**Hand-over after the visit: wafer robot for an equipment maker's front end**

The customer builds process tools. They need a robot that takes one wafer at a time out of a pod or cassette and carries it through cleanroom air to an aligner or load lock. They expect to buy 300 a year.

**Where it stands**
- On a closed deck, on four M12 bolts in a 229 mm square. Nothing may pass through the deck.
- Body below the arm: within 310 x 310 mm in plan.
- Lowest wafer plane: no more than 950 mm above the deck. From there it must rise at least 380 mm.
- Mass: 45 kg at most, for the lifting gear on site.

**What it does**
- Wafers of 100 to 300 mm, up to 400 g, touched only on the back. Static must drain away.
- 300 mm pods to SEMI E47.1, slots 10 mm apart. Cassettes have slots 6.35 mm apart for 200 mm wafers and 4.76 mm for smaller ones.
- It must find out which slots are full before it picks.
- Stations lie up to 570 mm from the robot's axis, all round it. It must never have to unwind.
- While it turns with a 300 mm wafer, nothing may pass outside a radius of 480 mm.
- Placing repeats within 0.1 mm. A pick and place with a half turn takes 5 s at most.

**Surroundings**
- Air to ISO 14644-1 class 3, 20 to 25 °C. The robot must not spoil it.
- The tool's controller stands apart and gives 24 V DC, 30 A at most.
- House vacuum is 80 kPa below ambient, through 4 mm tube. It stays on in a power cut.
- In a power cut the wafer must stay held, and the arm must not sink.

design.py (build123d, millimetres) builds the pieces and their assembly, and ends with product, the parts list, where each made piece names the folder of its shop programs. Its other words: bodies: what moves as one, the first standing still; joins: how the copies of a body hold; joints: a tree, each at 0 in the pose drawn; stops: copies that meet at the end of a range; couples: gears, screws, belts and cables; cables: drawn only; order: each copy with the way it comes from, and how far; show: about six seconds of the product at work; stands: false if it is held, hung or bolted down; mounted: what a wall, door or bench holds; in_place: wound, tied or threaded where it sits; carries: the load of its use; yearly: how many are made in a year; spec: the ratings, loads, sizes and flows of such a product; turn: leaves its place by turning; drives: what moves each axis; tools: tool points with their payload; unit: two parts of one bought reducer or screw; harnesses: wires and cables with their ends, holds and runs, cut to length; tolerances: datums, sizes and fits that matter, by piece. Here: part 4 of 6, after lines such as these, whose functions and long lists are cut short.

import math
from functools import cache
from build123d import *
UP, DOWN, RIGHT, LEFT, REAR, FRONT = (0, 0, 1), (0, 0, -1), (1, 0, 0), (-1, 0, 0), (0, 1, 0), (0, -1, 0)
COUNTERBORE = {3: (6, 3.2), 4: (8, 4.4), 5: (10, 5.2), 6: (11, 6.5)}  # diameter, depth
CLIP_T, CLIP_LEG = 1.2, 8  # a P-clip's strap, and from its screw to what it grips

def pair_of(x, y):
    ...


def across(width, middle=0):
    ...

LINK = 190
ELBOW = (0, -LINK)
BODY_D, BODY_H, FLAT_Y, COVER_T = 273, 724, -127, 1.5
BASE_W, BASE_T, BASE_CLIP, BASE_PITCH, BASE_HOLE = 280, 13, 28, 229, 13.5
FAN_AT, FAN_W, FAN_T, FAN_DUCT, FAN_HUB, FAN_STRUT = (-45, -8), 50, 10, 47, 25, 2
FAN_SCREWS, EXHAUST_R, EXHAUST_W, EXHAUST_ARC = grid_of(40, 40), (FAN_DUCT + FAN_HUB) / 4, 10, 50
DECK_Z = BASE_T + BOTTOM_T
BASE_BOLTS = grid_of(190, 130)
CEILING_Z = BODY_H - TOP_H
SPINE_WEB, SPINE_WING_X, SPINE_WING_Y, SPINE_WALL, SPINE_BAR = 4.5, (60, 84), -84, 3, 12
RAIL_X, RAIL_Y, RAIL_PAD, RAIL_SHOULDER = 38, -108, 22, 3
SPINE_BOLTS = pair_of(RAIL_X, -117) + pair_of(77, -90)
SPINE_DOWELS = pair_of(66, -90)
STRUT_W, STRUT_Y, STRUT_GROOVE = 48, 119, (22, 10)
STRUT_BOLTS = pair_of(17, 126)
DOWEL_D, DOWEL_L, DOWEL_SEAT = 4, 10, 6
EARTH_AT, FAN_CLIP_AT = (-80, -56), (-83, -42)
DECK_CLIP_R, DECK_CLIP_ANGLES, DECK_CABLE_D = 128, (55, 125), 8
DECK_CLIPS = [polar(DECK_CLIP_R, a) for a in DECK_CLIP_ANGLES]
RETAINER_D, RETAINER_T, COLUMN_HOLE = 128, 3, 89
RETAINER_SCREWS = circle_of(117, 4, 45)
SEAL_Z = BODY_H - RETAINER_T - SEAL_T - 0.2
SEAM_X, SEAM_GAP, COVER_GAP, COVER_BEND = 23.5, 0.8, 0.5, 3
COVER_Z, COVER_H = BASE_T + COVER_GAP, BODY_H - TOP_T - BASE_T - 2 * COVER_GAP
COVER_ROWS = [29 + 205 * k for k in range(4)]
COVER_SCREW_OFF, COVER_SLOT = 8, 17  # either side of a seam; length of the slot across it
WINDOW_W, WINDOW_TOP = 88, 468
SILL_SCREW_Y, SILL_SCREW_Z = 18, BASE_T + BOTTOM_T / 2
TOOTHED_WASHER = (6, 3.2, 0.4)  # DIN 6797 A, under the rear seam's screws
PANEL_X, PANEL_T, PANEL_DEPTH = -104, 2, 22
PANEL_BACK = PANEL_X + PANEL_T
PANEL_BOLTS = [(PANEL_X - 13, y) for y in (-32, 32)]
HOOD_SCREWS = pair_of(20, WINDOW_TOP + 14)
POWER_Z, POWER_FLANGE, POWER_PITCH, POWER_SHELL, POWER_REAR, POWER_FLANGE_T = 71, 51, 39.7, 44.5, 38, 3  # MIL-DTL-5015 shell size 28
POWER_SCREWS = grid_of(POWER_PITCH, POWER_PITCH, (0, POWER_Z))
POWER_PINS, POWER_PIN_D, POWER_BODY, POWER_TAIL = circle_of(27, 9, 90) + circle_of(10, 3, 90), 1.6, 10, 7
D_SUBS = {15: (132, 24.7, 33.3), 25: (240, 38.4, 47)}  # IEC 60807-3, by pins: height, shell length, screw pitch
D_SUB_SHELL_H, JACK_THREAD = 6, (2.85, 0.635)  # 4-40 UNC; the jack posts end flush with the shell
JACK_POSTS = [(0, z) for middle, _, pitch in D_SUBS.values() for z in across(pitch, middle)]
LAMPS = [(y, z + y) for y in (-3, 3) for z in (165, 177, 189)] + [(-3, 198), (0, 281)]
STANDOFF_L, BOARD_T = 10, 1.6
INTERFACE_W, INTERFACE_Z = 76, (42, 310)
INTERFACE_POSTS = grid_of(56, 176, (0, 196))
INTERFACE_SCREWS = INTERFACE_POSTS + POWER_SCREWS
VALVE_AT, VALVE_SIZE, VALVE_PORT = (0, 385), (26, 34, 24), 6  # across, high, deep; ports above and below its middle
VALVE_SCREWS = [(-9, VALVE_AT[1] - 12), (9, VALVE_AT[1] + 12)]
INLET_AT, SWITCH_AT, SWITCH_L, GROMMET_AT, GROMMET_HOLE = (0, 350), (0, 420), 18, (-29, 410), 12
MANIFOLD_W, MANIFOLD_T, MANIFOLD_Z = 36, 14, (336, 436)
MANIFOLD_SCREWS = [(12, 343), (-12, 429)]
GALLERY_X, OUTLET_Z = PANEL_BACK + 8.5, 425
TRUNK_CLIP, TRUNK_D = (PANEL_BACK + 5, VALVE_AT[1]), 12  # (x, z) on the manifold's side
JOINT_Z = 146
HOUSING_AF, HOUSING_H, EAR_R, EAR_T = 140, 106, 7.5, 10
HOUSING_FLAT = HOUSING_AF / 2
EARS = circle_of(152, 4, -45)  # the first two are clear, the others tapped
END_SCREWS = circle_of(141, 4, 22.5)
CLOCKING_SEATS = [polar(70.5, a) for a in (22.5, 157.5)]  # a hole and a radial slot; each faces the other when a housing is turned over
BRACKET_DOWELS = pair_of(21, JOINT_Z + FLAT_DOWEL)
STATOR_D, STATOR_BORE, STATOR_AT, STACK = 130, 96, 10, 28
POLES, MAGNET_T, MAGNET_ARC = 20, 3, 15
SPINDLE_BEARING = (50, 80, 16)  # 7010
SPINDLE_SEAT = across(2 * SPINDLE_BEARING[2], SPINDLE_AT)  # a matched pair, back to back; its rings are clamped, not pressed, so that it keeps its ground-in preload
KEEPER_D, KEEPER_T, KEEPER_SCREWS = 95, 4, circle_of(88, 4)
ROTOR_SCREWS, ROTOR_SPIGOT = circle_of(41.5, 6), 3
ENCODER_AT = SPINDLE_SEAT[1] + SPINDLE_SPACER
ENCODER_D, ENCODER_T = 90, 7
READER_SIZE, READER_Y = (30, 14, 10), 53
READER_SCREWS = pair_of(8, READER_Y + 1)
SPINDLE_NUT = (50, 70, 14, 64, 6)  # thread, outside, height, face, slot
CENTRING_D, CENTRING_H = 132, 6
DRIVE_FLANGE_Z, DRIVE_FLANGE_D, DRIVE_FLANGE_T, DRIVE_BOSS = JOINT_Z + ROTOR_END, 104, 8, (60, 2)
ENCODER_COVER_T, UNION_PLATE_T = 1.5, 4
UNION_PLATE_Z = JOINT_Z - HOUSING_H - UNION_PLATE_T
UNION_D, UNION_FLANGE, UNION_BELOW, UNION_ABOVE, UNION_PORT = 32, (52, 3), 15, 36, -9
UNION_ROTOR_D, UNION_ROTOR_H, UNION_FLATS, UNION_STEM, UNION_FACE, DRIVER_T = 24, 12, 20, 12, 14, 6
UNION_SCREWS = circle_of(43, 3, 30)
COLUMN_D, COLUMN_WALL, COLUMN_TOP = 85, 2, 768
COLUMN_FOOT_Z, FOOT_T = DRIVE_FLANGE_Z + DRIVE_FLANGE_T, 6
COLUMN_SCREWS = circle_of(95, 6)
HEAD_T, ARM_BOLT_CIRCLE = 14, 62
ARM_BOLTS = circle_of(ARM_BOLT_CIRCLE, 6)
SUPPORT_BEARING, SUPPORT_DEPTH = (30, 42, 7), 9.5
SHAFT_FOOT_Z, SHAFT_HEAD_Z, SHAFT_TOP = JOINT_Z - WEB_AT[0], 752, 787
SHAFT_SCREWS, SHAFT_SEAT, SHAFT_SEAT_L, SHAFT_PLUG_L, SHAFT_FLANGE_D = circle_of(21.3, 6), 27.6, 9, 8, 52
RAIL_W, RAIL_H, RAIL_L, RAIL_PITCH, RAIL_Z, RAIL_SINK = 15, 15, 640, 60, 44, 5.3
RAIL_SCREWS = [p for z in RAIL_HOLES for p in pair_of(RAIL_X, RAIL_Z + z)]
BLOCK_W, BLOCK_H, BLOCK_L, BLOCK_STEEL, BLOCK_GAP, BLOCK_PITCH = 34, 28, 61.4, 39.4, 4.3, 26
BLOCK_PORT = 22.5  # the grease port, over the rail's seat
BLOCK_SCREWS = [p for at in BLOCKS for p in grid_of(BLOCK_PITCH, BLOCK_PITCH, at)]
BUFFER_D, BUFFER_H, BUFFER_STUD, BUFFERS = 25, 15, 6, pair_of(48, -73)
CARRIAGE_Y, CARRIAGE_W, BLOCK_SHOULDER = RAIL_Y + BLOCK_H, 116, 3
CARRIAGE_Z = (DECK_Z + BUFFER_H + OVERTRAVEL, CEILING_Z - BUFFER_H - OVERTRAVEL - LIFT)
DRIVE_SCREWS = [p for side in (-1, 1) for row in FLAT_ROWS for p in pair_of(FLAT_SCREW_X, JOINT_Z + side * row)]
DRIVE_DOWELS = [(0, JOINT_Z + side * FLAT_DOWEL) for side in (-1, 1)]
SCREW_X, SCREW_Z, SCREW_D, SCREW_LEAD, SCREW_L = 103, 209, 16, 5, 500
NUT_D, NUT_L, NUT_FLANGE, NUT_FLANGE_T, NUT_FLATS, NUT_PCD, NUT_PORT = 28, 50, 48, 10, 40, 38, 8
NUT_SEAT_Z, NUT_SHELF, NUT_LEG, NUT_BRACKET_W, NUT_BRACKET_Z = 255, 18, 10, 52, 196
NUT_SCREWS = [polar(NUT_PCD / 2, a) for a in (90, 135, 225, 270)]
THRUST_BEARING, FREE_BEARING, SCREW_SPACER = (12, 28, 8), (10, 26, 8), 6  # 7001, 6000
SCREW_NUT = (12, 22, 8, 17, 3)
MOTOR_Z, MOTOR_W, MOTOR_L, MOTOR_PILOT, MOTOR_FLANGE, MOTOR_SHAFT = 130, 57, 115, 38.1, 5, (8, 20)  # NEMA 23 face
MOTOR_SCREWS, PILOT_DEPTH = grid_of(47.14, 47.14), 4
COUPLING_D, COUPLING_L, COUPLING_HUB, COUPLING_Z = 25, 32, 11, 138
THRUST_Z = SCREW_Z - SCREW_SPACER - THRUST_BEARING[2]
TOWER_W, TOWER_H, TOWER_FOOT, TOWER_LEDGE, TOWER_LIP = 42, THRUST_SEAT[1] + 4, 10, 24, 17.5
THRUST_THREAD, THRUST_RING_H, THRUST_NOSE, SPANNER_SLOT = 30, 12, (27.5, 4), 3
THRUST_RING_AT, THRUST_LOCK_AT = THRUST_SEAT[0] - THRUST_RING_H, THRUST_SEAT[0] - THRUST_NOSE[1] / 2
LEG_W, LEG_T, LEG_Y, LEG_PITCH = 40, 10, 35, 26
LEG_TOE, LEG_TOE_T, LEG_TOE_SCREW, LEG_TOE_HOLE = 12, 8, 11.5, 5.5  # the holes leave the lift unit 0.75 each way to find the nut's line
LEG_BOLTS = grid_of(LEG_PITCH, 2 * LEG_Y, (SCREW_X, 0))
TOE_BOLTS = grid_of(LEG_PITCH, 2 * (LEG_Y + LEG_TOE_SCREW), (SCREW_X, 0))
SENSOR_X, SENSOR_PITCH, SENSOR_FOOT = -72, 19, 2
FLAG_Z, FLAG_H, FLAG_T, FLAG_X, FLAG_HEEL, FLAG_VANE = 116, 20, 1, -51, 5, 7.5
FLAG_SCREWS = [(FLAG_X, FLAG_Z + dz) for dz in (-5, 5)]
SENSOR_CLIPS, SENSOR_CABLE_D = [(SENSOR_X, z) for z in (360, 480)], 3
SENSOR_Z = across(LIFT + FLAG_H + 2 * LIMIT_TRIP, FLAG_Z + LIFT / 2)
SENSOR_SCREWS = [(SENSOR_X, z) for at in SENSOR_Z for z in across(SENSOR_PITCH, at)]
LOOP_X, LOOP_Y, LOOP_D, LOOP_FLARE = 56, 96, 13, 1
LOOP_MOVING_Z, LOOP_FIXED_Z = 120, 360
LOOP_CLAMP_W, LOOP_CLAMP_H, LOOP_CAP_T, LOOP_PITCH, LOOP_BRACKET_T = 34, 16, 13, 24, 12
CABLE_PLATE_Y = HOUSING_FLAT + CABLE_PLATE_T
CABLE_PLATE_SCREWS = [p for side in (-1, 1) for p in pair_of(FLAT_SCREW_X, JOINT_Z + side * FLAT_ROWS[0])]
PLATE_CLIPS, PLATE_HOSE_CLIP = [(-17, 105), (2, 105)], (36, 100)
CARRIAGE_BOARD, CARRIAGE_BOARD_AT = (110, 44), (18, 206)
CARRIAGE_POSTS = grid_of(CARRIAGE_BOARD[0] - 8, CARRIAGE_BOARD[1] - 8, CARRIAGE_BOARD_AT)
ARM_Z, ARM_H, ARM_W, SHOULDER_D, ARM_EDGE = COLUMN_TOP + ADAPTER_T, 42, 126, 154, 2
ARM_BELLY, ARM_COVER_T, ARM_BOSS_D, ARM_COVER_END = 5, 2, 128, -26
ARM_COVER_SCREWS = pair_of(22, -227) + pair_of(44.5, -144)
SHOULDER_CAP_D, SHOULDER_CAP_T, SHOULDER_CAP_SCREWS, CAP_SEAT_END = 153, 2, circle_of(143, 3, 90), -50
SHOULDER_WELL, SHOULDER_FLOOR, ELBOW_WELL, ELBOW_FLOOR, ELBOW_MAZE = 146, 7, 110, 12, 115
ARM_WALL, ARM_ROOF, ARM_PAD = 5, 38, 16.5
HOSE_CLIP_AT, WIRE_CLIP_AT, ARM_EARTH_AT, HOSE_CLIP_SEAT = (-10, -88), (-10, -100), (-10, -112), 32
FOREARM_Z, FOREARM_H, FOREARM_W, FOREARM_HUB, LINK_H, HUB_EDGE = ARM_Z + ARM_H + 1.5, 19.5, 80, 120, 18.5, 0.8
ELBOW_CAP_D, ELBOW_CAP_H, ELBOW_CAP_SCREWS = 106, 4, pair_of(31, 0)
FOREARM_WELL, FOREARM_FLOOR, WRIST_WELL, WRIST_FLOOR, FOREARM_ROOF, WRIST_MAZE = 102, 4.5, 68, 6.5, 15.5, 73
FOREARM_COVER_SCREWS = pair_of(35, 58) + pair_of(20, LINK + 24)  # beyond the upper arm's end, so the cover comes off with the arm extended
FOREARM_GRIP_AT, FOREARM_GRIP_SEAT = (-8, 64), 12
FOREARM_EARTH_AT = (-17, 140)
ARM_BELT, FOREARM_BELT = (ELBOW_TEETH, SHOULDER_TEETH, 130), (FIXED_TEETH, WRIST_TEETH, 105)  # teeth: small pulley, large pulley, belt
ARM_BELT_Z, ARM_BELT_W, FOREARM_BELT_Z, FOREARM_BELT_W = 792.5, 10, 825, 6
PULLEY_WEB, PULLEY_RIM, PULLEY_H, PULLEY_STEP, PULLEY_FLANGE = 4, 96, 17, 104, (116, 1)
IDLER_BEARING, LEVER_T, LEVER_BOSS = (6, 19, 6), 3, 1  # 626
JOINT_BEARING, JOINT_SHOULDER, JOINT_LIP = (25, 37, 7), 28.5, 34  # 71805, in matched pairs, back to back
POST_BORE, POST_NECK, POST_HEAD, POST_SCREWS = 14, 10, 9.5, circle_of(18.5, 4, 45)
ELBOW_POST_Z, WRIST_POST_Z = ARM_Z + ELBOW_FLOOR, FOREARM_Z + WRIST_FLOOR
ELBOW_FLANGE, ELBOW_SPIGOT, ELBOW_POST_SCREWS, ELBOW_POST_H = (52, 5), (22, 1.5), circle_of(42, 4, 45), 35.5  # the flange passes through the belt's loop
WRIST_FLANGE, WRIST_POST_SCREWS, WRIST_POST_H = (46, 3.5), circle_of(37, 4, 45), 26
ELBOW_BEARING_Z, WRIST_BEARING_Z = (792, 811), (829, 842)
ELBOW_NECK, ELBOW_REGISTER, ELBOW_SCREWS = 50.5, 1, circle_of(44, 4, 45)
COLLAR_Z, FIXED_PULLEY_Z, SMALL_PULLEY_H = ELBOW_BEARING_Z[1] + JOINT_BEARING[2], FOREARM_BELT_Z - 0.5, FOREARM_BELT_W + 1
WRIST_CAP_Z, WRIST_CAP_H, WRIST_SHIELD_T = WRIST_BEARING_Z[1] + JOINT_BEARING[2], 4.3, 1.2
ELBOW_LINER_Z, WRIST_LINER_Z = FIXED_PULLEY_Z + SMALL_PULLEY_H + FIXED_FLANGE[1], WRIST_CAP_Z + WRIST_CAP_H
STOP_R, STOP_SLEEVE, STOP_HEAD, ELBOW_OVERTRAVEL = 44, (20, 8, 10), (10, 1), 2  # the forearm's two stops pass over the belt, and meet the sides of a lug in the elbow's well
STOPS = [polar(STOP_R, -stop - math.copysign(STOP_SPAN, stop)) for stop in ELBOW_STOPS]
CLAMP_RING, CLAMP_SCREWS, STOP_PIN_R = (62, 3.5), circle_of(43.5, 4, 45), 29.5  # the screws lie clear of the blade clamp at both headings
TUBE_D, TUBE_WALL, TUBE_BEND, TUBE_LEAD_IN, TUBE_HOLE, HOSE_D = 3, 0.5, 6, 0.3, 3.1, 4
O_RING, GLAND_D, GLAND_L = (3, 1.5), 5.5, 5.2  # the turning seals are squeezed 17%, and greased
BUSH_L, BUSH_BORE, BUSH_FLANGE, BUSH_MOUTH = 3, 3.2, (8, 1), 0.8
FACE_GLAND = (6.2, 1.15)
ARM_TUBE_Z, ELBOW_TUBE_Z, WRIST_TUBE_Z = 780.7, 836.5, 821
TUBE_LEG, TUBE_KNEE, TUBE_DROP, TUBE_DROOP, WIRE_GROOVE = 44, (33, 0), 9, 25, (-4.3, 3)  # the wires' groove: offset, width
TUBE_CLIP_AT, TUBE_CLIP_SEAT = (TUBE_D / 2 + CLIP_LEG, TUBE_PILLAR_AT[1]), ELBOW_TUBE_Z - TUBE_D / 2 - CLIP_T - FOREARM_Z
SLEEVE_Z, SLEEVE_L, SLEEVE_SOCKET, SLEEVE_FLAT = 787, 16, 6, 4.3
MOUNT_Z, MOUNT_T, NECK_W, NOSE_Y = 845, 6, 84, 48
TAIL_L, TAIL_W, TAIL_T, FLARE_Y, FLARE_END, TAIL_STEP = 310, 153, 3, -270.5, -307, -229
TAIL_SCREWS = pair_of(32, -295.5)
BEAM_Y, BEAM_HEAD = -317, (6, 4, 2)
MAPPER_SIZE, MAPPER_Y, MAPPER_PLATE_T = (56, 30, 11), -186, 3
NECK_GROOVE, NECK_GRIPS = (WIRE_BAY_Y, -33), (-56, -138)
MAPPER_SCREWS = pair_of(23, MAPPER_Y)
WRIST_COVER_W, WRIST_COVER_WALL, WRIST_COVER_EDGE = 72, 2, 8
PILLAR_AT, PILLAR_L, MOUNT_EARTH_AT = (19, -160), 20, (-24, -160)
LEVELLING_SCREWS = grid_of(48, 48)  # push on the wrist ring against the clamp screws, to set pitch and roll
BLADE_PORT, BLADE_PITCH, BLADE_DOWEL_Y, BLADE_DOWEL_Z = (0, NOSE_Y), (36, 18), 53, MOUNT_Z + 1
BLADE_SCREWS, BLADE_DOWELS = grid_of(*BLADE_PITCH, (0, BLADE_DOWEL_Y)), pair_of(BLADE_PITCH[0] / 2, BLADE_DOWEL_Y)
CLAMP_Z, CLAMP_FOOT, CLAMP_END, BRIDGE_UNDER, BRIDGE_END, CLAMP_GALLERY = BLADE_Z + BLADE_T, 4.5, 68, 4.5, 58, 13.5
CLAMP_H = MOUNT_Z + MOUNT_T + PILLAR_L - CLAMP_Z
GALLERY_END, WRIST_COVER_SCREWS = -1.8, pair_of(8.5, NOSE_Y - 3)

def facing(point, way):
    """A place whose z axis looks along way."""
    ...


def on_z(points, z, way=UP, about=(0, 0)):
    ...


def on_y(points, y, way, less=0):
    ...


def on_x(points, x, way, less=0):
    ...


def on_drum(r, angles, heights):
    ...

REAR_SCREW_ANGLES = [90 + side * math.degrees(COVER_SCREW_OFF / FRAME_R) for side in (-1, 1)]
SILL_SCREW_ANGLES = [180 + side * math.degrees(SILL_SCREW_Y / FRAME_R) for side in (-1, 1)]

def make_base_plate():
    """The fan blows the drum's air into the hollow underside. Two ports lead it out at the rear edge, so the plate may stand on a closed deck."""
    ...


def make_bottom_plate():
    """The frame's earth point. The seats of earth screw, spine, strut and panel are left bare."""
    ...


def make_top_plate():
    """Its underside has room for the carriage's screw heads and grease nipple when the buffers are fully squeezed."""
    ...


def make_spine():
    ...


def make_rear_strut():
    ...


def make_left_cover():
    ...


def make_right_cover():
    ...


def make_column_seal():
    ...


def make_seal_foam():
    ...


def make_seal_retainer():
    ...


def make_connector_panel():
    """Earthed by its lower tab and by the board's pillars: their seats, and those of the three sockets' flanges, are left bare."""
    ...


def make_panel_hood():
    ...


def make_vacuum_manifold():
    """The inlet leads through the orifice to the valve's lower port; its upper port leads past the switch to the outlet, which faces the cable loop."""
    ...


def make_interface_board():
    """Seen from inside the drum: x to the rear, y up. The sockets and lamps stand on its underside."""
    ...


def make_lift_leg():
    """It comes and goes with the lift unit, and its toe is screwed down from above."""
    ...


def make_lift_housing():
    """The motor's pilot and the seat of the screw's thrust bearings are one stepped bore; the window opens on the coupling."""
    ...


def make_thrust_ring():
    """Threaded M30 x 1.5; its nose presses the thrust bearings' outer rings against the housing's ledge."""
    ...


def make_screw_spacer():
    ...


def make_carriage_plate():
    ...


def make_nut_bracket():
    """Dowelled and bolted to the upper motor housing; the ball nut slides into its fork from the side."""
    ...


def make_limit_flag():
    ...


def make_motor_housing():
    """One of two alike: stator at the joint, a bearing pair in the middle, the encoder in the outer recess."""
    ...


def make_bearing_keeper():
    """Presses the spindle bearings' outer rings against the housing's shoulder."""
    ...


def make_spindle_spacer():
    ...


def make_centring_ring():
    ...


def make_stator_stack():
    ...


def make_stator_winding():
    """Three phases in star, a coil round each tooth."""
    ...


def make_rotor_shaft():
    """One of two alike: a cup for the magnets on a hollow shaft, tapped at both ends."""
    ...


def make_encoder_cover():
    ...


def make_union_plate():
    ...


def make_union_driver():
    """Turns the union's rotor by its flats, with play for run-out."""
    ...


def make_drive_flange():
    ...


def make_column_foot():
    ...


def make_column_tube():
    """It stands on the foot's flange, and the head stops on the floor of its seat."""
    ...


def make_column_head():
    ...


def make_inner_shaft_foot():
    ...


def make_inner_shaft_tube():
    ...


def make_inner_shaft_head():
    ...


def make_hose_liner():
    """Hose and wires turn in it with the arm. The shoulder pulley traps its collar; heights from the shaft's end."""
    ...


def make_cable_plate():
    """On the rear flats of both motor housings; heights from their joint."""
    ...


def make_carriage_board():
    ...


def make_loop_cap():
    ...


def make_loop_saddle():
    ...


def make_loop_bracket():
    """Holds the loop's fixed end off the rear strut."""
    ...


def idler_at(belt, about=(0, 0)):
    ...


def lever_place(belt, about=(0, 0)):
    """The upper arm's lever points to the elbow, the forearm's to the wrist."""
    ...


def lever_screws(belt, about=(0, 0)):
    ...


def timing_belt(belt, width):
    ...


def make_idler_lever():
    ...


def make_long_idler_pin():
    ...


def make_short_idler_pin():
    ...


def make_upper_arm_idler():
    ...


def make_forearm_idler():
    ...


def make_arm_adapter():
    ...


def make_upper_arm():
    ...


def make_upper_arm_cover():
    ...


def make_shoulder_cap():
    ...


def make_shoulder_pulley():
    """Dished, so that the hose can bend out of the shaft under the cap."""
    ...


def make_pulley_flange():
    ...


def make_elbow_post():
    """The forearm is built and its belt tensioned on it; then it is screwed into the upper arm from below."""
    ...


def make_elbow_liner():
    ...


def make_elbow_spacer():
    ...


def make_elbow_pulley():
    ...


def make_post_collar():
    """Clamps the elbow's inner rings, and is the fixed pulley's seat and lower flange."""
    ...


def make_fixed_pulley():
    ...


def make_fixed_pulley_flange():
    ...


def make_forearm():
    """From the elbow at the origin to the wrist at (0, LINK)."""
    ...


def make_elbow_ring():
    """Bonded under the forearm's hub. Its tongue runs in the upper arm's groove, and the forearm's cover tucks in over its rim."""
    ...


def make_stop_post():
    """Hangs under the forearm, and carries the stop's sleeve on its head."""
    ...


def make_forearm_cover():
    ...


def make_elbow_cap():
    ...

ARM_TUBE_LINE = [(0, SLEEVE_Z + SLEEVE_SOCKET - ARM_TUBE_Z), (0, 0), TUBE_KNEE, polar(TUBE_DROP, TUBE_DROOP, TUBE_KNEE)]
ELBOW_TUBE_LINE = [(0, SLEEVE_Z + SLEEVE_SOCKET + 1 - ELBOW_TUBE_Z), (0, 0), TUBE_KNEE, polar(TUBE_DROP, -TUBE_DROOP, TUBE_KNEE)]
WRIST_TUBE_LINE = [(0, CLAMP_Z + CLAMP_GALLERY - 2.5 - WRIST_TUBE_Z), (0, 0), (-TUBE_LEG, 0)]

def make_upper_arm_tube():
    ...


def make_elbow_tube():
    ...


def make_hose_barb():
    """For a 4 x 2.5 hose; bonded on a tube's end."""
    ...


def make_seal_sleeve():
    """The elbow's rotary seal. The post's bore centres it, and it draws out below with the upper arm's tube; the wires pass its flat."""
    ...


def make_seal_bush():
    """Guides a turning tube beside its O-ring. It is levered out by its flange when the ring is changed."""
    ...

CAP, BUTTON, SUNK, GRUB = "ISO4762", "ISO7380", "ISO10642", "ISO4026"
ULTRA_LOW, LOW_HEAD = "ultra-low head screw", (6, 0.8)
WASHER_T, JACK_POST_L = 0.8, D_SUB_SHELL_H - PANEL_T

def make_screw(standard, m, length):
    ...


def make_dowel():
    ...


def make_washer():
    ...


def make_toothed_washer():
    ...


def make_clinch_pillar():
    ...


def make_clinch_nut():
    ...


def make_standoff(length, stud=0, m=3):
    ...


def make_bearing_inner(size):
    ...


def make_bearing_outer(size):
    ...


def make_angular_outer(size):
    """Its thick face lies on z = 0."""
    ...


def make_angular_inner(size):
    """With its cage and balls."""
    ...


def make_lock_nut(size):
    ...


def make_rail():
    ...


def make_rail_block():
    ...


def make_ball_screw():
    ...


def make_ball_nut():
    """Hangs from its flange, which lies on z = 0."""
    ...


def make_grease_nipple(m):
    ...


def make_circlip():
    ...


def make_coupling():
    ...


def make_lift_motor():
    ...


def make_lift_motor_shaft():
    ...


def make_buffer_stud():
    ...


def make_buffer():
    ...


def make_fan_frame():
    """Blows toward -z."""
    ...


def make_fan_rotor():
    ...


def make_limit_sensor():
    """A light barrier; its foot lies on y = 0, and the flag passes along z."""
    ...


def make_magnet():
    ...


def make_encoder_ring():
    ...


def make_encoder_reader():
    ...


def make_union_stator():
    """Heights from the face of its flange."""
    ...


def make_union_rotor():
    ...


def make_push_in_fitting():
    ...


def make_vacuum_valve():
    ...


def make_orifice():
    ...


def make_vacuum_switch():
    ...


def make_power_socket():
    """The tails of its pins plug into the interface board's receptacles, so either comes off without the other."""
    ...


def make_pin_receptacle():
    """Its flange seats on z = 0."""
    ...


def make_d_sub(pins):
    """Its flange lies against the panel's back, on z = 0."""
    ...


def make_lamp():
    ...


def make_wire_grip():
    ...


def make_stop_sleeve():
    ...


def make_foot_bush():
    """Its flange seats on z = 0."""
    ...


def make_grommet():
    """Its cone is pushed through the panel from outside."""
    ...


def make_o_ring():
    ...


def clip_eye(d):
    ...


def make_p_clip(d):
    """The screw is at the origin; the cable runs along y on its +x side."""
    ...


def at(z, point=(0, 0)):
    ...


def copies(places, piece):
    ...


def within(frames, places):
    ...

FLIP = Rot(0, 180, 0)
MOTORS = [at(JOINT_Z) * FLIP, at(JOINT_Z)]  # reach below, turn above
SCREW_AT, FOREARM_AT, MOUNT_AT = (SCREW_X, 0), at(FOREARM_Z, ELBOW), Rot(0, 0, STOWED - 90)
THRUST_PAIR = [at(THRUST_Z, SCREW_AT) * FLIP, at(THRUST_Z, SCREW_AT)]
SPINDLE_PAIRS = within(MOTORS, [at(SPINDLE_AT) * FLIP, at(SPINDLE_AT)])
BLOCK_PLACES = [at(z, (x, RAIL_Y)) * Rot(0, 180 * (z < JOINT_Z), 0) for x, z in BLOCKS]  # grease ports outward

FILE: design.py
DOWELS = [*on_z(SPINE_DOWELS, DECK_Z - 4), *on_z(SPINE_DOWELS, CEILING_Z + 4, DOWN), *on_y(DRIVE_DOWELS, -HOUSING_FLAT - 4, REAR), *on_z(CLOCKING_SEATS[1:], JOINT_Z - DOWEL_L / 2),
          *on_x(BRACKET_DOWELS, HOUSING_FLAT + 4, LEFT), *within([MOUNT_AT], on_z(BLADE_DOWELS, BLADE_DOWEL_Z))]
BUFFER_PLACES = on_z(BUFFERS, DECK_Z) + on_z(BUFFERS, CEILING_Z, DOWN)
SUPPORT_Z = COLUMN_TOP - SUPPORT_DEPTH
JOINT_BEARINGS = [place for (low, high), point in ((ELBOW_BEARING_Z, ELBOW), (WRIST_BEARING_Z, (0, 0))) for place in (at(low + JOINT_BEARING[2], point) * FLIP, at(high, point))]
IDLERS = [idler_at(ARM_BELT, ELBOW), idler_at(FOREARM_BELT, ELBOW)]
LEVER_Z = [ARM_Z + ARM_PAD, WRIST_POST_Z]
IDLER_BEARINGS = [at(LEVER_Z[0] + LEVER_BOSS + dz, IDLERS[0]) for dz in (0, IDLER_BEARING[2])] + [at(LEVER_Z[1] + LEVER_BOSS, IDLERS[1])]
INTERFACE_X, CARRIAGE_BOARD_Y = PANEL_BACK + STANDOFF_L, CABLE_PLATE_Y + STANDOFF_L
MAPPER_Z, BEAM_Z = MOUNT_Z + MOUNT_T, MOUNT_Z + TAIL_T - BEAM_HEAD[2]
FITTINGS = [*on_x([INLET_AT], PANEL_BACK, LEFT), *on_y([(GALLERY_X, OUTLET_Z)], MANIFOLD_W / 2, REAR), *on_y([(0, UNION_PLATE_Z + UNION_PORT)], UNION_FACE, REAR), at(UNION_PLATE_Z + UNION_ABOVE + UNION_ROTOR_H)]
TUBES = [at(ARM_TUBE_Z, ELBOW), at(ELBOW_TUBE_Z, ELBOW), at(WRIST_TUBE_Z)]
BARBS = [tube * facing((0, *line[-1]), tuple((Vector(0, *line[-1]) - Vector(0, *line[-2])).normalized())) for tube, line in zip(TUBES, (ARM_TUBE_LINE, ELBOW_TUBE_LINE, WRIST_TUBE_LINE))]
GLAND_MIDDLE = (GLAND_L + BUSH_L) / 2
O_RINGS = [*on_x([(0, z) for z in across(2 * VALVE_PORT, VALVE_AT[1])], PANEL_BACK + FACE_GLAND[1] / 2, LEFT), at(SLEEVE_Z + SLEEVE_L - GLAND_MIDDLE, ELBOW),
           at(CLAMP_Z + BRIDGE_UNDER + GLAND_MIDDLE), MOUNT_AT * at(CLAMP_Z + FACE_GLAND[1] / 2, BLADE_PORT)]
GRIP_RISE, WIRE_CLIP = WIRE_GROOVE[1] / 2, at(ARM_Z + HOSE_CLIP_SEAT, WIRE_CLIP_AT) * FLIP
WIRE_GRIPS = [WIRE_CLIP * facing(clip_eye(SENSOR_CABLE_D), FRONT), facing((WIRE_GROOVE[0], 26 - LINK, ARM_TUBE_Z), FRONT),
              FOREARM_AT * facing((*FOREARM_GRIP_AT, FOREARM_GRIP_SEAT + GRIP_RISE), REAR), facing((WIRE_GROOVE[0], -20, WRIST_TUBE_Z), REAR),
              *(MOUNT_AT * facing((0, y, MOUNT_Z + TAIL_T + GRIP_RISE), FRONT) for y in NECK_GRIPS)]

CLIPS = {  # what each grips, and its seats
    "Deck clip": (DECK_CABLE_D, [at(DECK_Z, point) * Rot(0, 0, a + 180) for point, a in zip(DECK_CLIPS, DECK_CLIP_ANGLES)]),
    "Trunk clip": (TRUNK_D, within(on_y([TRUNK_CLIP], MANIFOLD_W / 2, REAR), [Rot(0, 0, 180)])),
    "Lead clip": (SENSOR_CABLE_D, on_y(SENSOR_CLIPS, SPINE_WING_Y, REAR) + on_y(PLATE_CLIPS, CABLE_PLATE_Y, REAR) + [WIRE_CLIP, at(DECK_Z, FAN_CLIP_AT) * Rot(0, 0, 90)]),
    "Tube clip": (TUBE_D, [FOREARM_AT * at(TUBE_CLIP_SEAT, TUBE_CLIP_AT) * Rot(0, 0, 180)]),
    "Hose clip": (HOSE_D, on_z([HOSE_CLIP_AT], ARM_Z + HOSE_CLIP_SEAT, DOWN) + on_y([PLATE_HOSE_CLIP], CABLE_PLATE_Y, REAR)),
}

# Screws on carriage, column and arm are set in low-outgassing threadlocker
SCREWS = {  # standard, thread, length, and the faces that the heads bear on
    "Base bolt": (CAP, 6, 16, on_z(BASE_BOLTS, DECK_Z - COUNTERBORE[6][1])),
    "Frame foot screw": (CAP, 6, 16, on_z(SPINE_BOLTS + STRUT_BOLTS, BASE_T + COUNTERBORE[6][1], DOWN)),
    "Top plate screw": (CAP, 6, 25, on_z(SPINE_BOLTS + STRUT_BOLTS, BODY_H - COUNTERBORE[6][1])),
    "Access plug": (GRUB, 6, 6, on_z(NUT_SCREWS, BODY_H, UP, SCREW_AT)),  # set in thread sealant
    "Retainer screw": (SUNK, 3, 8, on_z(RETAINER_SCREWS, BODY_H)),
    "Cover screw": (BUTTON, 3, 6, on_y([(x, z) for z in COVER_ROWS for x in across(2 * COVER_SCREW_OFF, SEAM_X)], FLAT_Y, FRONT)
                    + on_drum(BODY_D / 2 + TOOTHED_WASHER[2], REAR_SCREW_ANGLES, COVER_ROWS) + on_drum(BODY_D / 2, SILL_SCREW_ANGLES, [SILL_SCREW_Z])),
    "Earth screw": (CAP, 4, 10, on_z([EARTH_AT], DECK_Z + WASHER_T)),
    "Fan screw": (BUTTON, 3, 16, on_z(FAN_SCREWS, BASE_T + FAN_T, UP, FAN_AT)),
    "Deck clip screw": (BUTTON, 4, 8, on_z(DECK_CLIPS + [FAN_CLIP_AT], DECK_Z + 2 * CLIP_T)),
    "Spine clip screw": (BUTTON, 4, 8, on_y(SENSOR_CLIPS, SPINE_WING_Y + 2 * CLIP_T, REAR)),
    "Panel bolt": (CAP, 4, 10, on_z(PANEL_BOLTS, DECK_Z + PANEL_T) + on_z(PANEL_BOLTS, CEILING_Z - PANEL_T, DOWN)),
    "Hood screw": (BUTTON, 3, 6, on_x(HOOD_SCREWS, PANEL_X - PANEL_T, LEFT)),
    "Socket screw": (BUTTON, 3, 8, on_x(POWER_SCREWS, PANEL_X - POWER_FLANGE_T, LEFT)),
    "Standoff screw": (BUTTON, 3, 6, on_x(INTERFACE_POSTS, PANEL_X, LEFT)),
    "Interface board screw": (BUTTON, 3, 6, on_x(INTERFACE_SCREWS, INTERFACE_X + BOARD_T, RIGHT)),
    "Manifold screw": (BUTTON, 3, 8, on_x(MANIFOLD_SCREWS, PANEL_X, LEFT)),
    "Manifold plug": (GRUB, 5, 5, on_z([(GALLERY_X, 0)], MANIFOLD_Z[0], DOWN) + on_z([(GALLERY_X, 0)], MANIFOLD_Z[1])),  # set in thread sealant
    "Trunk clip screw": (BUTTON, 4, 8, on_y([TRUNK_CLIP], MANIFOLD_W / 2 + 2 * CLIP_T, REAR)),
    "Valve screw": (BUTTON, 3, 30, on_x(VALVE_SCREWS, PANEL_BACK - VALVE_SIZE[2], LEFT)),
    "Rail screw": (CAP, 4, 16, on_y(RAIL_SCREWS, RAIL_Y + RAIL_H - RAIL_SINK, REAR)),
    "Block screw": (CAP, 4, 10, on_y(BLOCK_SCREWS, -HOUSING_FLAT - COUNTERBORE[4][1], REAR)),
    "Flag screw": (BUTTON, 3, 6, on_y(FLAG_SCREWS, FLAG_T - HOUSING_FLAT, REAR)),
    "Sensor screw": (CAP, 3, 6, on_y(SENSOR_SCREWS, SPINE_WING_Y + SENSOR_FOOT, REAR)),
    "Leg screw": (CAP, 4, 20, on_z(TOE_BOLTS, DECK_Z + LEG_TOE_T + WASHER_T)),
    "Lift housing screw": (CAP, 4, 20, on_z(LEG_BOLTS, MOTOR_Z + TOWER_FOOT)),
    "Lift motor screw": (CAP, 4, 12, on_z(MOTOR_SCREWS, MOTOR_Z - MOTOR_FLANGE, DOWN, SCREW_AT)),
    "Thrust ring screw": (GRUB, 3, 6, on_x([(0, MOTOR_Z + THRUST_LOCK_AT)], SCREW_X + THRUST_NOSE[0] / 2 + 6, RIGHT)),
    "Ball nut screw": (CAP, 5, 20, on_z(NUT_SCREWS, NUT_SEAT_Z + NUT_FLANGE_T, UP, SCREW_AT)),
    "Nut bracket screw": (CAP, 5, 16, on_x(DRIVE_SCREWS[4:], HOUSING_FLAT + NUT_LEG - COUNTERBORE[5][1], RIGHT)),
    "Drive screw": (CAP, 5, 16, on_y(DRIVE_SCREWS, CARRIAGE_Y + COUNTERBORE[5][1], FRONT)),
    "Housing screw": (CAP, 5, 20, within(MOTORS, on_z(EARS[:2], EAR_T))),
    "Keeper screw": (BUTTON, 3, 10, within(MOTORS, on_z(KEEPER_SCREWS, SPINDLE_SEAT[0] - KEEPER_T, DOWN))),  # tightened crosswise to 0.5 N m
    "Reader screw": (CAP, 3, 12, within(MOTORS, on_z(READER_SCREWS, ENCODER_AT + READER_SIZE[2] - COUNTERBORE[3][1]))),
    "Encoder cover screw": (BUTTON, 4, 8, within(MOTORS[1:], on_z(END_SCREWS, HOUSING_H + ENCODER_COVER_T))),
    "Union plate screw": (CAP, 4, 12, within(MOTORS[:1], on_z(END_SCREWS, HOUSING_H + UNION_PLATE_T))),
    "Union screw": (CAP, 3, 6, on_z(UNION_SCREWS, UNION_PLATE_Z - UNION_FLANGE[1], DOWN)),
    "Shaft foot screw": (CAP, 4, 12, on_z(ROTOR_SCREWS, SHAFT_FOOT_Z + FOOT_T)),
    "Drive flange screw": (CAP, 4, 16, on_z(ROTOR_SCREWS, COLUMN_FOOT_Z + DRIVE_BOSS[1])),
    "Column screw": (CAP, 4, 12, on_z(COLUMN_SCREWS, COLUMN_FOOT_Z + FOOT_T)),
    "Cable plate screw": (CAP, 5, 16, on_y(CABLE_PLATE_SCREWS, CABLE_PLATE_Y, REAR)),
    "Plate clip screw": (BUTTON, 4, 8, on_y(PLATE_CLIPS + [PLATE_HOSE_CLIP], CABLE_PLATE_Y + 2 * CLIP_T, REAR)),
    "Carriage board screw": (BUTTON, 3, 6, on_y(CARRIAGE_POSTS, CARRIAGE_BOARD_Y + BOARD_T, REAR)),
    "Saddle screw": (CAP, 4, 35, on_y([(x, LOOP_MOVING_Z) for x in across(LOOP_PITCH, LOOP_X)], LOOP_Y + LOOP_CAP_T - COUNTERBORE[4][1], REAR)),
    "Loop cap screw": (CAP, 4, 16, on_y([(x, LOOP_FIXED_Z) for x in across(LOOP_PITCH, -LOOP_X)], LOOP_Y - LOOP_CAP_T + COUNTERBORE[4][1], FRONT)),
    "Loop bracket screw": (CAP, 4, 16, on_y([(x, LOOP_FIXED_Z) for x, _ in STRUT_BOLTS], STRUT_Y - LOOP_BRACKET_T + COUNTERBORE[4][1], FRONT)),
    "Arm bolt": (BUTTON, 5, 25, on_z(ARM_BOLTS, ARM_Z + SHOULDER_FLOOR)),  # the shoulder pulley turns over their heads
    "Shoulder pulley screw": (CAP, 4, 10, on_z(SHAFT_SCREWS, SHAFT_TOP + PULLEY_WEB)),
    "Shoulder cap screw": (SUNK, 3, 8, on_z(SHOULDER_CAP_SCREWS, ARM_Z + ARM_H)),
    "Upper arm cover screw": (SUNK, 3, 6, on_z(ARM_COVER_SCREWS, ARM_Z + ARM_BELLY - ARM_COVER_T, DOWN)),
    "Upper arm lever screw": (BUTTON, 3, 8, on_z(lever_screws(ARM_BELT, ELBOW), LEVER_Z[0] - LEVER_T, DOWN)),
    "Hose clip screw": (BUTTON, 4, 8, on_z([HOSE_CLIP_AT, WIRE_CLIP_AT], ARM_Z + HOSE_CLIP_SEAT - 2 * CLIP_T, DOWN)),
    "Elbow post screw": (SUNK, 4, 12, on_z(ELBOW_POST_SCREWS, ARM_Z + ARM_BELLY, DOWN, ELBOW)),
    "Forearm screw": (SUNK, 3, 10, on_z(ELBOW_SCREWS, FOREARM_Z + FOREARM_FLOOR, UP, ELBOW)),
    "Stop screw": (SUNK, 4, 12, on_z(STOPS, FOREARM_Z + FOREARM_FLOOR, UP, ELBOW)),
    "Fixed pulley screw": (SUNK, 3, 16, on_z(POST_SCREWS, ELBOW_LINER_Z, UP, ELBOW)),
    "Tube clip screw": (BUTTON, 4, 8, on_z([TUBE_CLIP_AT], FOREARM_Z + TUBE_CLIP_SEAT + 2 * CLIP_T, UP, ELBOW)),
    "Bonding screw": (BUTTON, 3, 6, on_z([ARM_EARTH_AT], ARM_Z + HOSE_CLIP_SEAT, DOWN) + on_z([FOREARM_EARTH_AT], WRIST_POST_Z, DOWN, ELBOW)
                      + within([MOUNT_AT], on_z([MOUNT_EARTH_AT], MAPPER_Z))),  # their seats are left bare
    "Elbow cap screw": (SUNK, 3, 10, on_z(ELBOW_CAP_SCREWS, FOREARM_Z + FOREARM_H + ELBOW_CAP_H, UP, ELBOW)),
    "Forearm cover screw": (ULTRA_LOW, 3, 6, on_z(FOREARM_COVER_SCREWS, FOREARM_Z, DOWN, ELBOW)),
    "Forearm lever screw": (BUTTON, 3, 8, on_z(lever_screws(FOREARM_BELT, ELBOW), LEVER_Z[1] - LEVER_T, DOWN)),
    "Wrist post screw": (SUNK, 3, 8, on_z(WRIST_POST_SCREWS, WRIST_POST_Z + WRIST_FLANGE[1])),
    "Bearing cap screw": (SUNK, 3, 8, on_z(POST_SCREWS, WRIST_CAP_Z + WRIST_CAP_H)),
    "Clamp screw": (SUNK, 3, 10, on_z(CLAMP_SCREWS, MOUNT_Z + MOUNT_T + CLAMP_RING[1])),  # tightened to 0.5 N m, which the ring bears at its notch
    "Levelling screw": (GRUB, 5, 5, within([MOUNT_AT], on_z(LEVELLING_SCREWS, MOUNT_Z + 5))),
    "Tail screw": (SUNK, 3, 6, within([MOUNT_AT], on_z(TAIL_SCREWS, MOUNT_Z, DOWN))),
    "Mapper screw": (CAP, 3, 12, within([MOUNT_AT], on_z(MAPPER_SCREWS, MAPPER_Z + MAPPER_SIZE[2] - COUNTERBORE[3][1]))),
    "Blade screw": (CAP, 3, 12, within([MOUNT_AT], on_z(BLADE_SCREWS, CLAMP_Z + CLAMP_FOOT))),
    "Gallery plug": (GRUB, 6, 6, within([MOUNT_AT], on_y([(0, CLAMP_Z + CLAMP_GALLERY)], BRIDGE_END, REAR))),  # set in thread sealant
    "Wrist cover screw": (SUNK, 3, 8, within([MOUNT_AT], on_z(WRIST_COVER_SCREWS + [PILLAR_AT], CLAMP_Z + CLAMP_H + WRIST_COVER_WALL))),
}


def clips(name):
    d, places = CLIPS[name]
    return copies(places, make_p_clip(d))


def screws(name):
    *size, places = SCREWS[name]
    return copies(places, make_screw(*size))


if __name__ == "__main__":
    assembly = Compound(children=[
        at(0) * make_base_plate(),  # Base plate-1
        at(BASE_T) * make_bottom_plate(),  # Bottom plate-1
        at(DECK_Z) * make_spine(),  # Spine-1
        at(DECK_Z) * make_rear_strut(),  # Rear strut-1
        at(CEILING_Z) * make_top_plate(),  # Top plate-1
        at(SEAL_Z) * make_column_seal(),  # Column seal-1
        at(SEAL_Z) * make_seal_foam(),  # Seal foam-1
        at(BODY_H - RETAINER_T) * make_seal_retainer(),  # Seal retainer-1
        at(COVER_Z) * make_left_cover(),  # Left cover-1
        at(COVER_Z) * make_right_cover(),  # Right cover-1
        *copies(on_drum(BODY_D / 2, REAR_SCREW_ANGLES, COVER_ROWS), make_toothed_washer()),  # Toothed washer
        *copies(DOWELS, make_dowel()),  # Dowel
        at(DECK_Z, EARTH_AT) * make_washer(),  # Earth washer-1
        at(BASE_T, FAN_AT) * make_fan_frame(),  # Fan frame-1
        at(BASE_T, FAN_AT) * make_fan_rotor(),  # Fan rotor-1

        at(DECK_Z) * make_connector_panel(),  # Connector panel-1
        at(WINDOW_TOP) * make_panel_hood(),  # Panel hood-1
        *copies(on_x(HOOD_SCREWS, PANEL_BACK, RIGHT), make_clinch_nut()),  # Clinch nut
        *copies(on_x(POWER_SCREWS, PANEL_X, RIGHT), make_clinch_pillar()),  # Clinch pillar
        *copies(on_x(INTERFACE_POSTS, PANEL_BACK, RIGHT), make_standoff(STANDOFF_L)),  # Panel standoff
        facing((INTERFACE_X, 0, sum(INTERFACE_Z) / 2), RIGHT) * make_interface_board(),  # Interface board-1
        *copies(on_x(POWER_PINS, INTERFACE_X, RIGHT, -POWER_Z), make_pin_receptacle()),  # Pin receptacle
        facing((PANEL_X, 0, POWER_Z), LEFT) * make_power_socket(),  # Power socket-1
        facing((PANEL_BACK, 0, D_SUBS[25][0]), LEFT) * make_d_sub(25),  # Encoder socket-1
        facing((PANEL_BACK, 0, D_SUBS[15][0]), LEFT) * make_d_sub(15),  # Signal socket-1
        *copies(on_x(JACK_POSTS, PANEL_X, LEFT), make_standoff(JACK_POST_L, 6, JACK_THREAD[0])),  # Jack post
        *copies(on_x(LAMPS, INTERFACE_X, LEFT), make_lamp()),  # Status lamp
        at(MANIFOLD_Z[0], (PANEL_BACK, 0)) * make_vacuum_manifold(),  # Vacuum manifold-1
        facing((PANEL_BACK + FACE_GLAND[1], 0, VALVE_AT[1] - VALVE_PORT), LEFT) * make_orifice(),  # Orifice-1
        facing((PANEL_BACK, *VALVE_AT), LEFT) * make_vacuum_valve(),  # Vacuum valve-1
        facing((PANEL_BACK, *SWITCH_AT), LEFT) * make_vacuum_switch(),  # Vacuum switch-1
        facing((PANEL_X, *GROMMET_AT), LEFT) * make_grommet(),  # Grommet-1
        *clips("Deck clip"),  # Deck clip
        *clips("Trunk clip"),  # Trunk clip
        *clips("Lead clip"),  # Lead clip
        *clips("Tube clip"),  # Tube clip
        *clips("Hose clip"),  # Hose clip
        *copies(WIRE_GRIPS, make_wire_grip()),  # Wire grip
        *copies(FITTINGS, make_push_in_fitting()),  # Push-in fitting
        *copies(O_RINGS, make_o_ring()),  # O-ring

        *copies(on_z(pair_of(RAIL_X, RAIL_Y), RAIL_Z), make_rail()),  # Rail
        *copies(BLOCK_PLACES, make_rail_block()),  # Rail block
        *copies(within(BLOCK_PLACES, [at(BLOCK_L / 2, (0, BLOCK_PORT))]), make_grease_nipple(4)),  # Block nipple
        *copies(BUFFER_PLACES, make_buffer_stud()),  # Buffer stud
        *copies(BUFFER_PLACES, make_buffer()),  # Buffer
        *copies([at(z, (SENSOR_X, SPINE_WING_Y)) for z in SENSOR_Z], make_limit_sensor()),  # Limit sensor
        at(CARRIAGE_Z[0], (0, CARRIAGE_Y)) * make_carriage_plate(),  # Carriage plate-1
        at(FLAG_Z, (FLAG_X, -HOUSING_FLAT)) * make_limit_flag(),  # Limit flag-1
        *copies([at(DECK_Z, SCREW_AT) * Rot(0, 0, turn) * Pos(0, LEG_Y) for turn in (180, 0)], make_lift_leg()),  # Lift leg
        *copies(on_z(TOE_BOLTS, DECK_Z + LEG_TOE_T), make_washer()),  # Leg washer
        at(MOTOR_Z, SCREW_AT) * make_lift_housing(),  # Lift housing-1
        at(MOTOR_Z, SCREW_AT) * make_lift_motor(),  # Lift motor-1
        at(MOTOR_Z, SCREW_AT) * make_lift_motor_shaft(),  # Lift motor shaft-1
        at(COUPLING_Z, SCREW_AT) * make_coupling(),  # Coupling-1
        at(THRUST_Z - THRUST_BEARING[2], SCREW_AT) * FLIP * make_lock_nut(SCREW_NUT),  # Screw lock nut-1
        *copies(THRUST_PAIR, make_angular_outer(THRUST_BEARING)),  # Thrust bearing outer
        *copies(THRUST_PAIR, make_angular_inner(THRUST_BEARING)),  # Thrust bearing inner
        at(MOTOR_Z + THRUST_RING_AT, SCREW_AT) * make_thrust_ring(),  # Thrust ring-1
        at(SCREW_Z - SCREW_SPACER, SCREW_AT) * make_screw_spacer(),  # Screw spacer-1
        at(SCREW_Z, SCREW_AT) * make_ball_screw(),  # Ball screw-1
        at(NUT_SEAT_Z, SCREW_AT) * make_ball_nut(),  # Ball nut-1
        facing((SCREW_X + NUT_FLATS / 2, 0, NUT_SEAT_Z + NUT_FLANGE_T / 2), RIGHT) * make_grease_nipple(6),  # Nut nipple-1
        at(NUT_BRACKET_Z, (HOUSING_FLAT, 0)) * make_nut_bracket(),  # Nut bracket-1
        at(SCREW_Z + SCREW_L, SCREW_AT) * make_bearing_outer(FREE_BEARING),  # Top bearing outer-1
        at(SCREW_Z + SCREW_L, SCREW_AT) * make_bearing_inner(FREE_BEARING),  # Top bearing inner-1
        at(SCREW_Z + SCREW_L + FREE_BEARING[2], SCREW_AT) * make_circlip(),  # Circlip-1

        *copies(MOTORS, make_motor_housing()),  # Motor housing
        at(JOINT_Z - CENTRING_H / 2) * make_centring_ring(),  # Centring ring-1
        *copies(within(MOTORS, [at(STATOR_AT)]), make_stator_stack()),  # Stator stack
        *copies(within(MOTORS, [at(STATOR_AT)]), make_stator_winding()),  # Stator winding
        *copies(MOTORS, make_rotor_shaft()),  # Rotor shaft
        *copies(within(MOTORS, [at(STATOR_AT) * Rot(0, 0, 360 * k / POLES) for k in range(POLES)]), make_magnet()),  # Magnet
        *copies(SPINDLE_PAIRS, make_angular_outer(SPINDLE_BEARING)),  # Spindle bearing outer
        *copies(SPINDLE_PAIRS, make_angular_inner(SPINDLE_BEARING)),  # Spindle bearing inner
        *copies(within(MOTORS, [at(SPINDLE_SEAT[0] - KEEPER_T)]), make_bearing_keeper()),  # Bearing keeper
        *copies(within(MOTORS, [at(SPINDLE_SEAT[1])]), make_spindle_spacer()),  # Spindle spacer
        *copies(within(MOTORS, [at(ENCODER_AT)]), make_encoder_ring()),  # Encoder ring
        *copies(within(MOTORS, [at(ENCODER_AT)]), make_encoder_reader()),  # Encoder reader
        *copies(within(MOTORS, [at(ENCODER_AT + ENCODER_T)]), make_lock_nut(SPINDLE_NUT)),  # Spindle lock nut
        MOTORS[1] * at(HOUSING_H) * make_encoder_cover(),  # Encoder cover-1
        MOTORS[0] * at(HOUSING_H) * make_union_plate(),  # Union plate-1
        at(UNION_PLATE_Z) * make_union_stator(),  # Union stator-1
        at(UNION_PLATE_Z) * make_union_rotor(),  # Union rotor-1

        at(UNION_PLATE_Z + UNION_ABOVE + (UNION_ROTOR_H - DRIVER_T) / 2) * make_union_driver(),  # Union driver-1
        at(DRIVE_FLANGE_Z) * make_drive_flange(),  # Drive flange-1
        at(COLUMN_FOOT_Z) * make_column_foot(),  # Column foot-1
        at(COLUMN_FOOT_Z + FOOT_T) * make_column_tube(),  # Column tube-1
        at(COLUMN_TOP - HEAD_T) * make_column_head(),  # Column head-1
        at(SHAFT_FOOT_Z) * make_inner_shaft_foot(),  # Inner shaft foot-1
        at(SHAFT_FOOT_Z + FOOT_T) * make_inner_shaft_tube(),  # Inner shaft tube-1
        at(SHAFT_HEAD_Z) * make_inner_shaft_head(),  # Inner shaft head-1
        at(SHAFT_FOOT_Z - ROTOR_SPIGOT) * FLIP * make_foot_bush(),  # Foot bush-1
        at(SHAFT_TOP) * make_hose_liner(),  # Hose liner-1
        at(SUPPORT_Z) * make_bearing_outer(SUPPORT_BEARING),  # Support bearing outer-1
        at(SUPPORT_Z) * make_bearing_inner(SUPPORT_BEARING),  # Support bearing inner-1

        at(JOINT_Z, (0, HOUSING_FLAT)) * make_cable_plate(),  # Cable plate-1
        *copies(on_y(CARRIAGE_POSTS, CABLE_PLATE_Y, REAR), make_standoff(STANDOFF_L, 6)),  # Carriage standoff
        facing((CARRIAGE_BOARD_AT[0], CARRIAGE_BOARD_Y, CARRIAGE_BOARD_AT[1]), REAR) * make_carriage_board(),  # Carriage board-1
        at(LOOP_MOVING_Z, (LOOP_X, LOOP_Y)) * Rot(0, 0, 180) * make_loop_saddle(),  # Loop saddle-1
        *copies([at(LOOP_MOVING_Z, (LOOP_X, LOOP_Y)), at(LOOP_FIXED_Z, (-LOOP_X, LOOP_Y)) * Rot(0, 0, 180)], make_loop_cap()),  # Loop cap
        at(LOOP_FIXED_Z) * make_loop_bracket(),  # Loop bracket-1

        at(COLUMN_TOP) * make_arm_adapter(),  # Arm adapter-1
        at(ARM_Z) * make_upper_arm(),  # Upper arm-1
        at(ARM_Z + ARM_BELLY - ARM_COVER_T) * make_upper_arm_cover(),  # Upper arm cover-1
        at(ARM_Z + ARM_H - SHOULDER_CAP_T) * make_shoulder_cap(),  # Shoulder cap-1
        at(SHAFT_TOP) * make_shoulder_pulley(),  # Shoulder pulley-1
        *copies([at(ARM_BELT_Z - 0.5 - PULLEY_FLANGE[1]), at(ARM_BELT_Z + ARM_BELT_W + 0.5)], make_pulley_flange()),  # Pulley flange
        at(ARM_BELT_Z, ELBOW) * timing_belt(ARM_BELT, ARM_BELT_W),  # Upper arm belt-1
        *copies([at(z) * lever_place(belt, ELBOW) for z, belt in zip(LEVER_Z, (ARM_BELT, FOREARM_BELT))], make_idler_lever()),  # Idler lever
        IDLER_BEARINGS[0] * make_long_idler_pin(),  # Long idler pin-1
        IDLER_BEARINGS[2] * make_short_idler_pin(),  # Short idler pin-1
        IDLER_BEARINGS[0] * make_upper_arm_idler(),  # Upper arm idler-1
        IDLER_BEARINGS[2] * make_forearm_idler(),  # Forearm idler-1
        *copies(IDLER_BEARINGS, make_bearing_outer(IDLER_BEARING)),  # Idler bearing outer
        *copies(IDLER_BEARINGS, make_bearing_inner(IDLER_BEARING)),  # Idler bearing inner
        at(ELBOW_POST_Z, ELBOW) * make_elbow_post(),  # Elbow post-1
        *copies(JOINT_BEARINGS, make_angular_outer(JOINT_BEARING)),  # Joint bearing outer
        *copies(JOINT_BEARINGS, make_angular_inner(JOINT_BEARING)),  # Joint bearing inner
        at(ELBOW_BEARING_Z[0] + JOINT_BEARING[2], ELBOW) * make_elbow_spacer(),  # Elbow spacer-1
        at(ELBOW_BEARING_Z[0], ELBOW) * make_elbow_pulley(),  # Elbow pulley-1
        at(COLLAR_Z, ELBOW) * make_post_collar(),  # Post collar-1
        at(FIXED_PULLEY_Z, ELBOW) * make_fixed_pulley(),  # Fixed pulley-1
        at(FIXED_PULLEY_Z + SMALL_PULLEY_H, ELBOW) * make_fixed_pulley_flange(),  # Fixed pulley flange-1
        at(ELBOW_LINER_Z, ELBOW) * make_elbow_liner(),  # Elbow liner-1
        TUBES[0] * make_upper_arm_tube(),  # Upper arm tube-1
        at(SLEEVE_Z, ELBOW) * make_seal_sleeve(),  # Seal sleeve-1
        *copies([at(SLEEVE_Z + SLEEVE_L, ELBOW), at(CLAMP_Z + BRIDGE_UNDER) * FLIP], make_seal_bush()),  # Seal bush
        TUBES[1] * make_elbow_tube(),  # Elbow tube-1
        *copies(BARBS, make_hose_barb()),  # Hose barb

        FOREARM_AT * make_forearm(),  # Forearm-1
        FOREARM_AT * make_forearm_cover(),  # Forearm cover-1
        FOREARM_AT * make_elbow_ring(),  # Elbow ring-1
        *copies(on_z(STOPS, FOREARM_Z, UP, ELBOW), make_stop_post()),  # Stop post
        *copies(on_z(STOPS, FOREARM_Z - STOP_SLEEVE[2], UP, ELBOW), make_stop_sleeve()),  # Stop sleeve
        FOREARM_AT * at(FOREARM_H) * make_elbow_cap(),  # Elbow cap-1
        at(FOREARM_BELT_Z, ELBOW) * timing_belt(FOREARM_BELT, FOREARM_BELT_W),  # Forearm belt-1
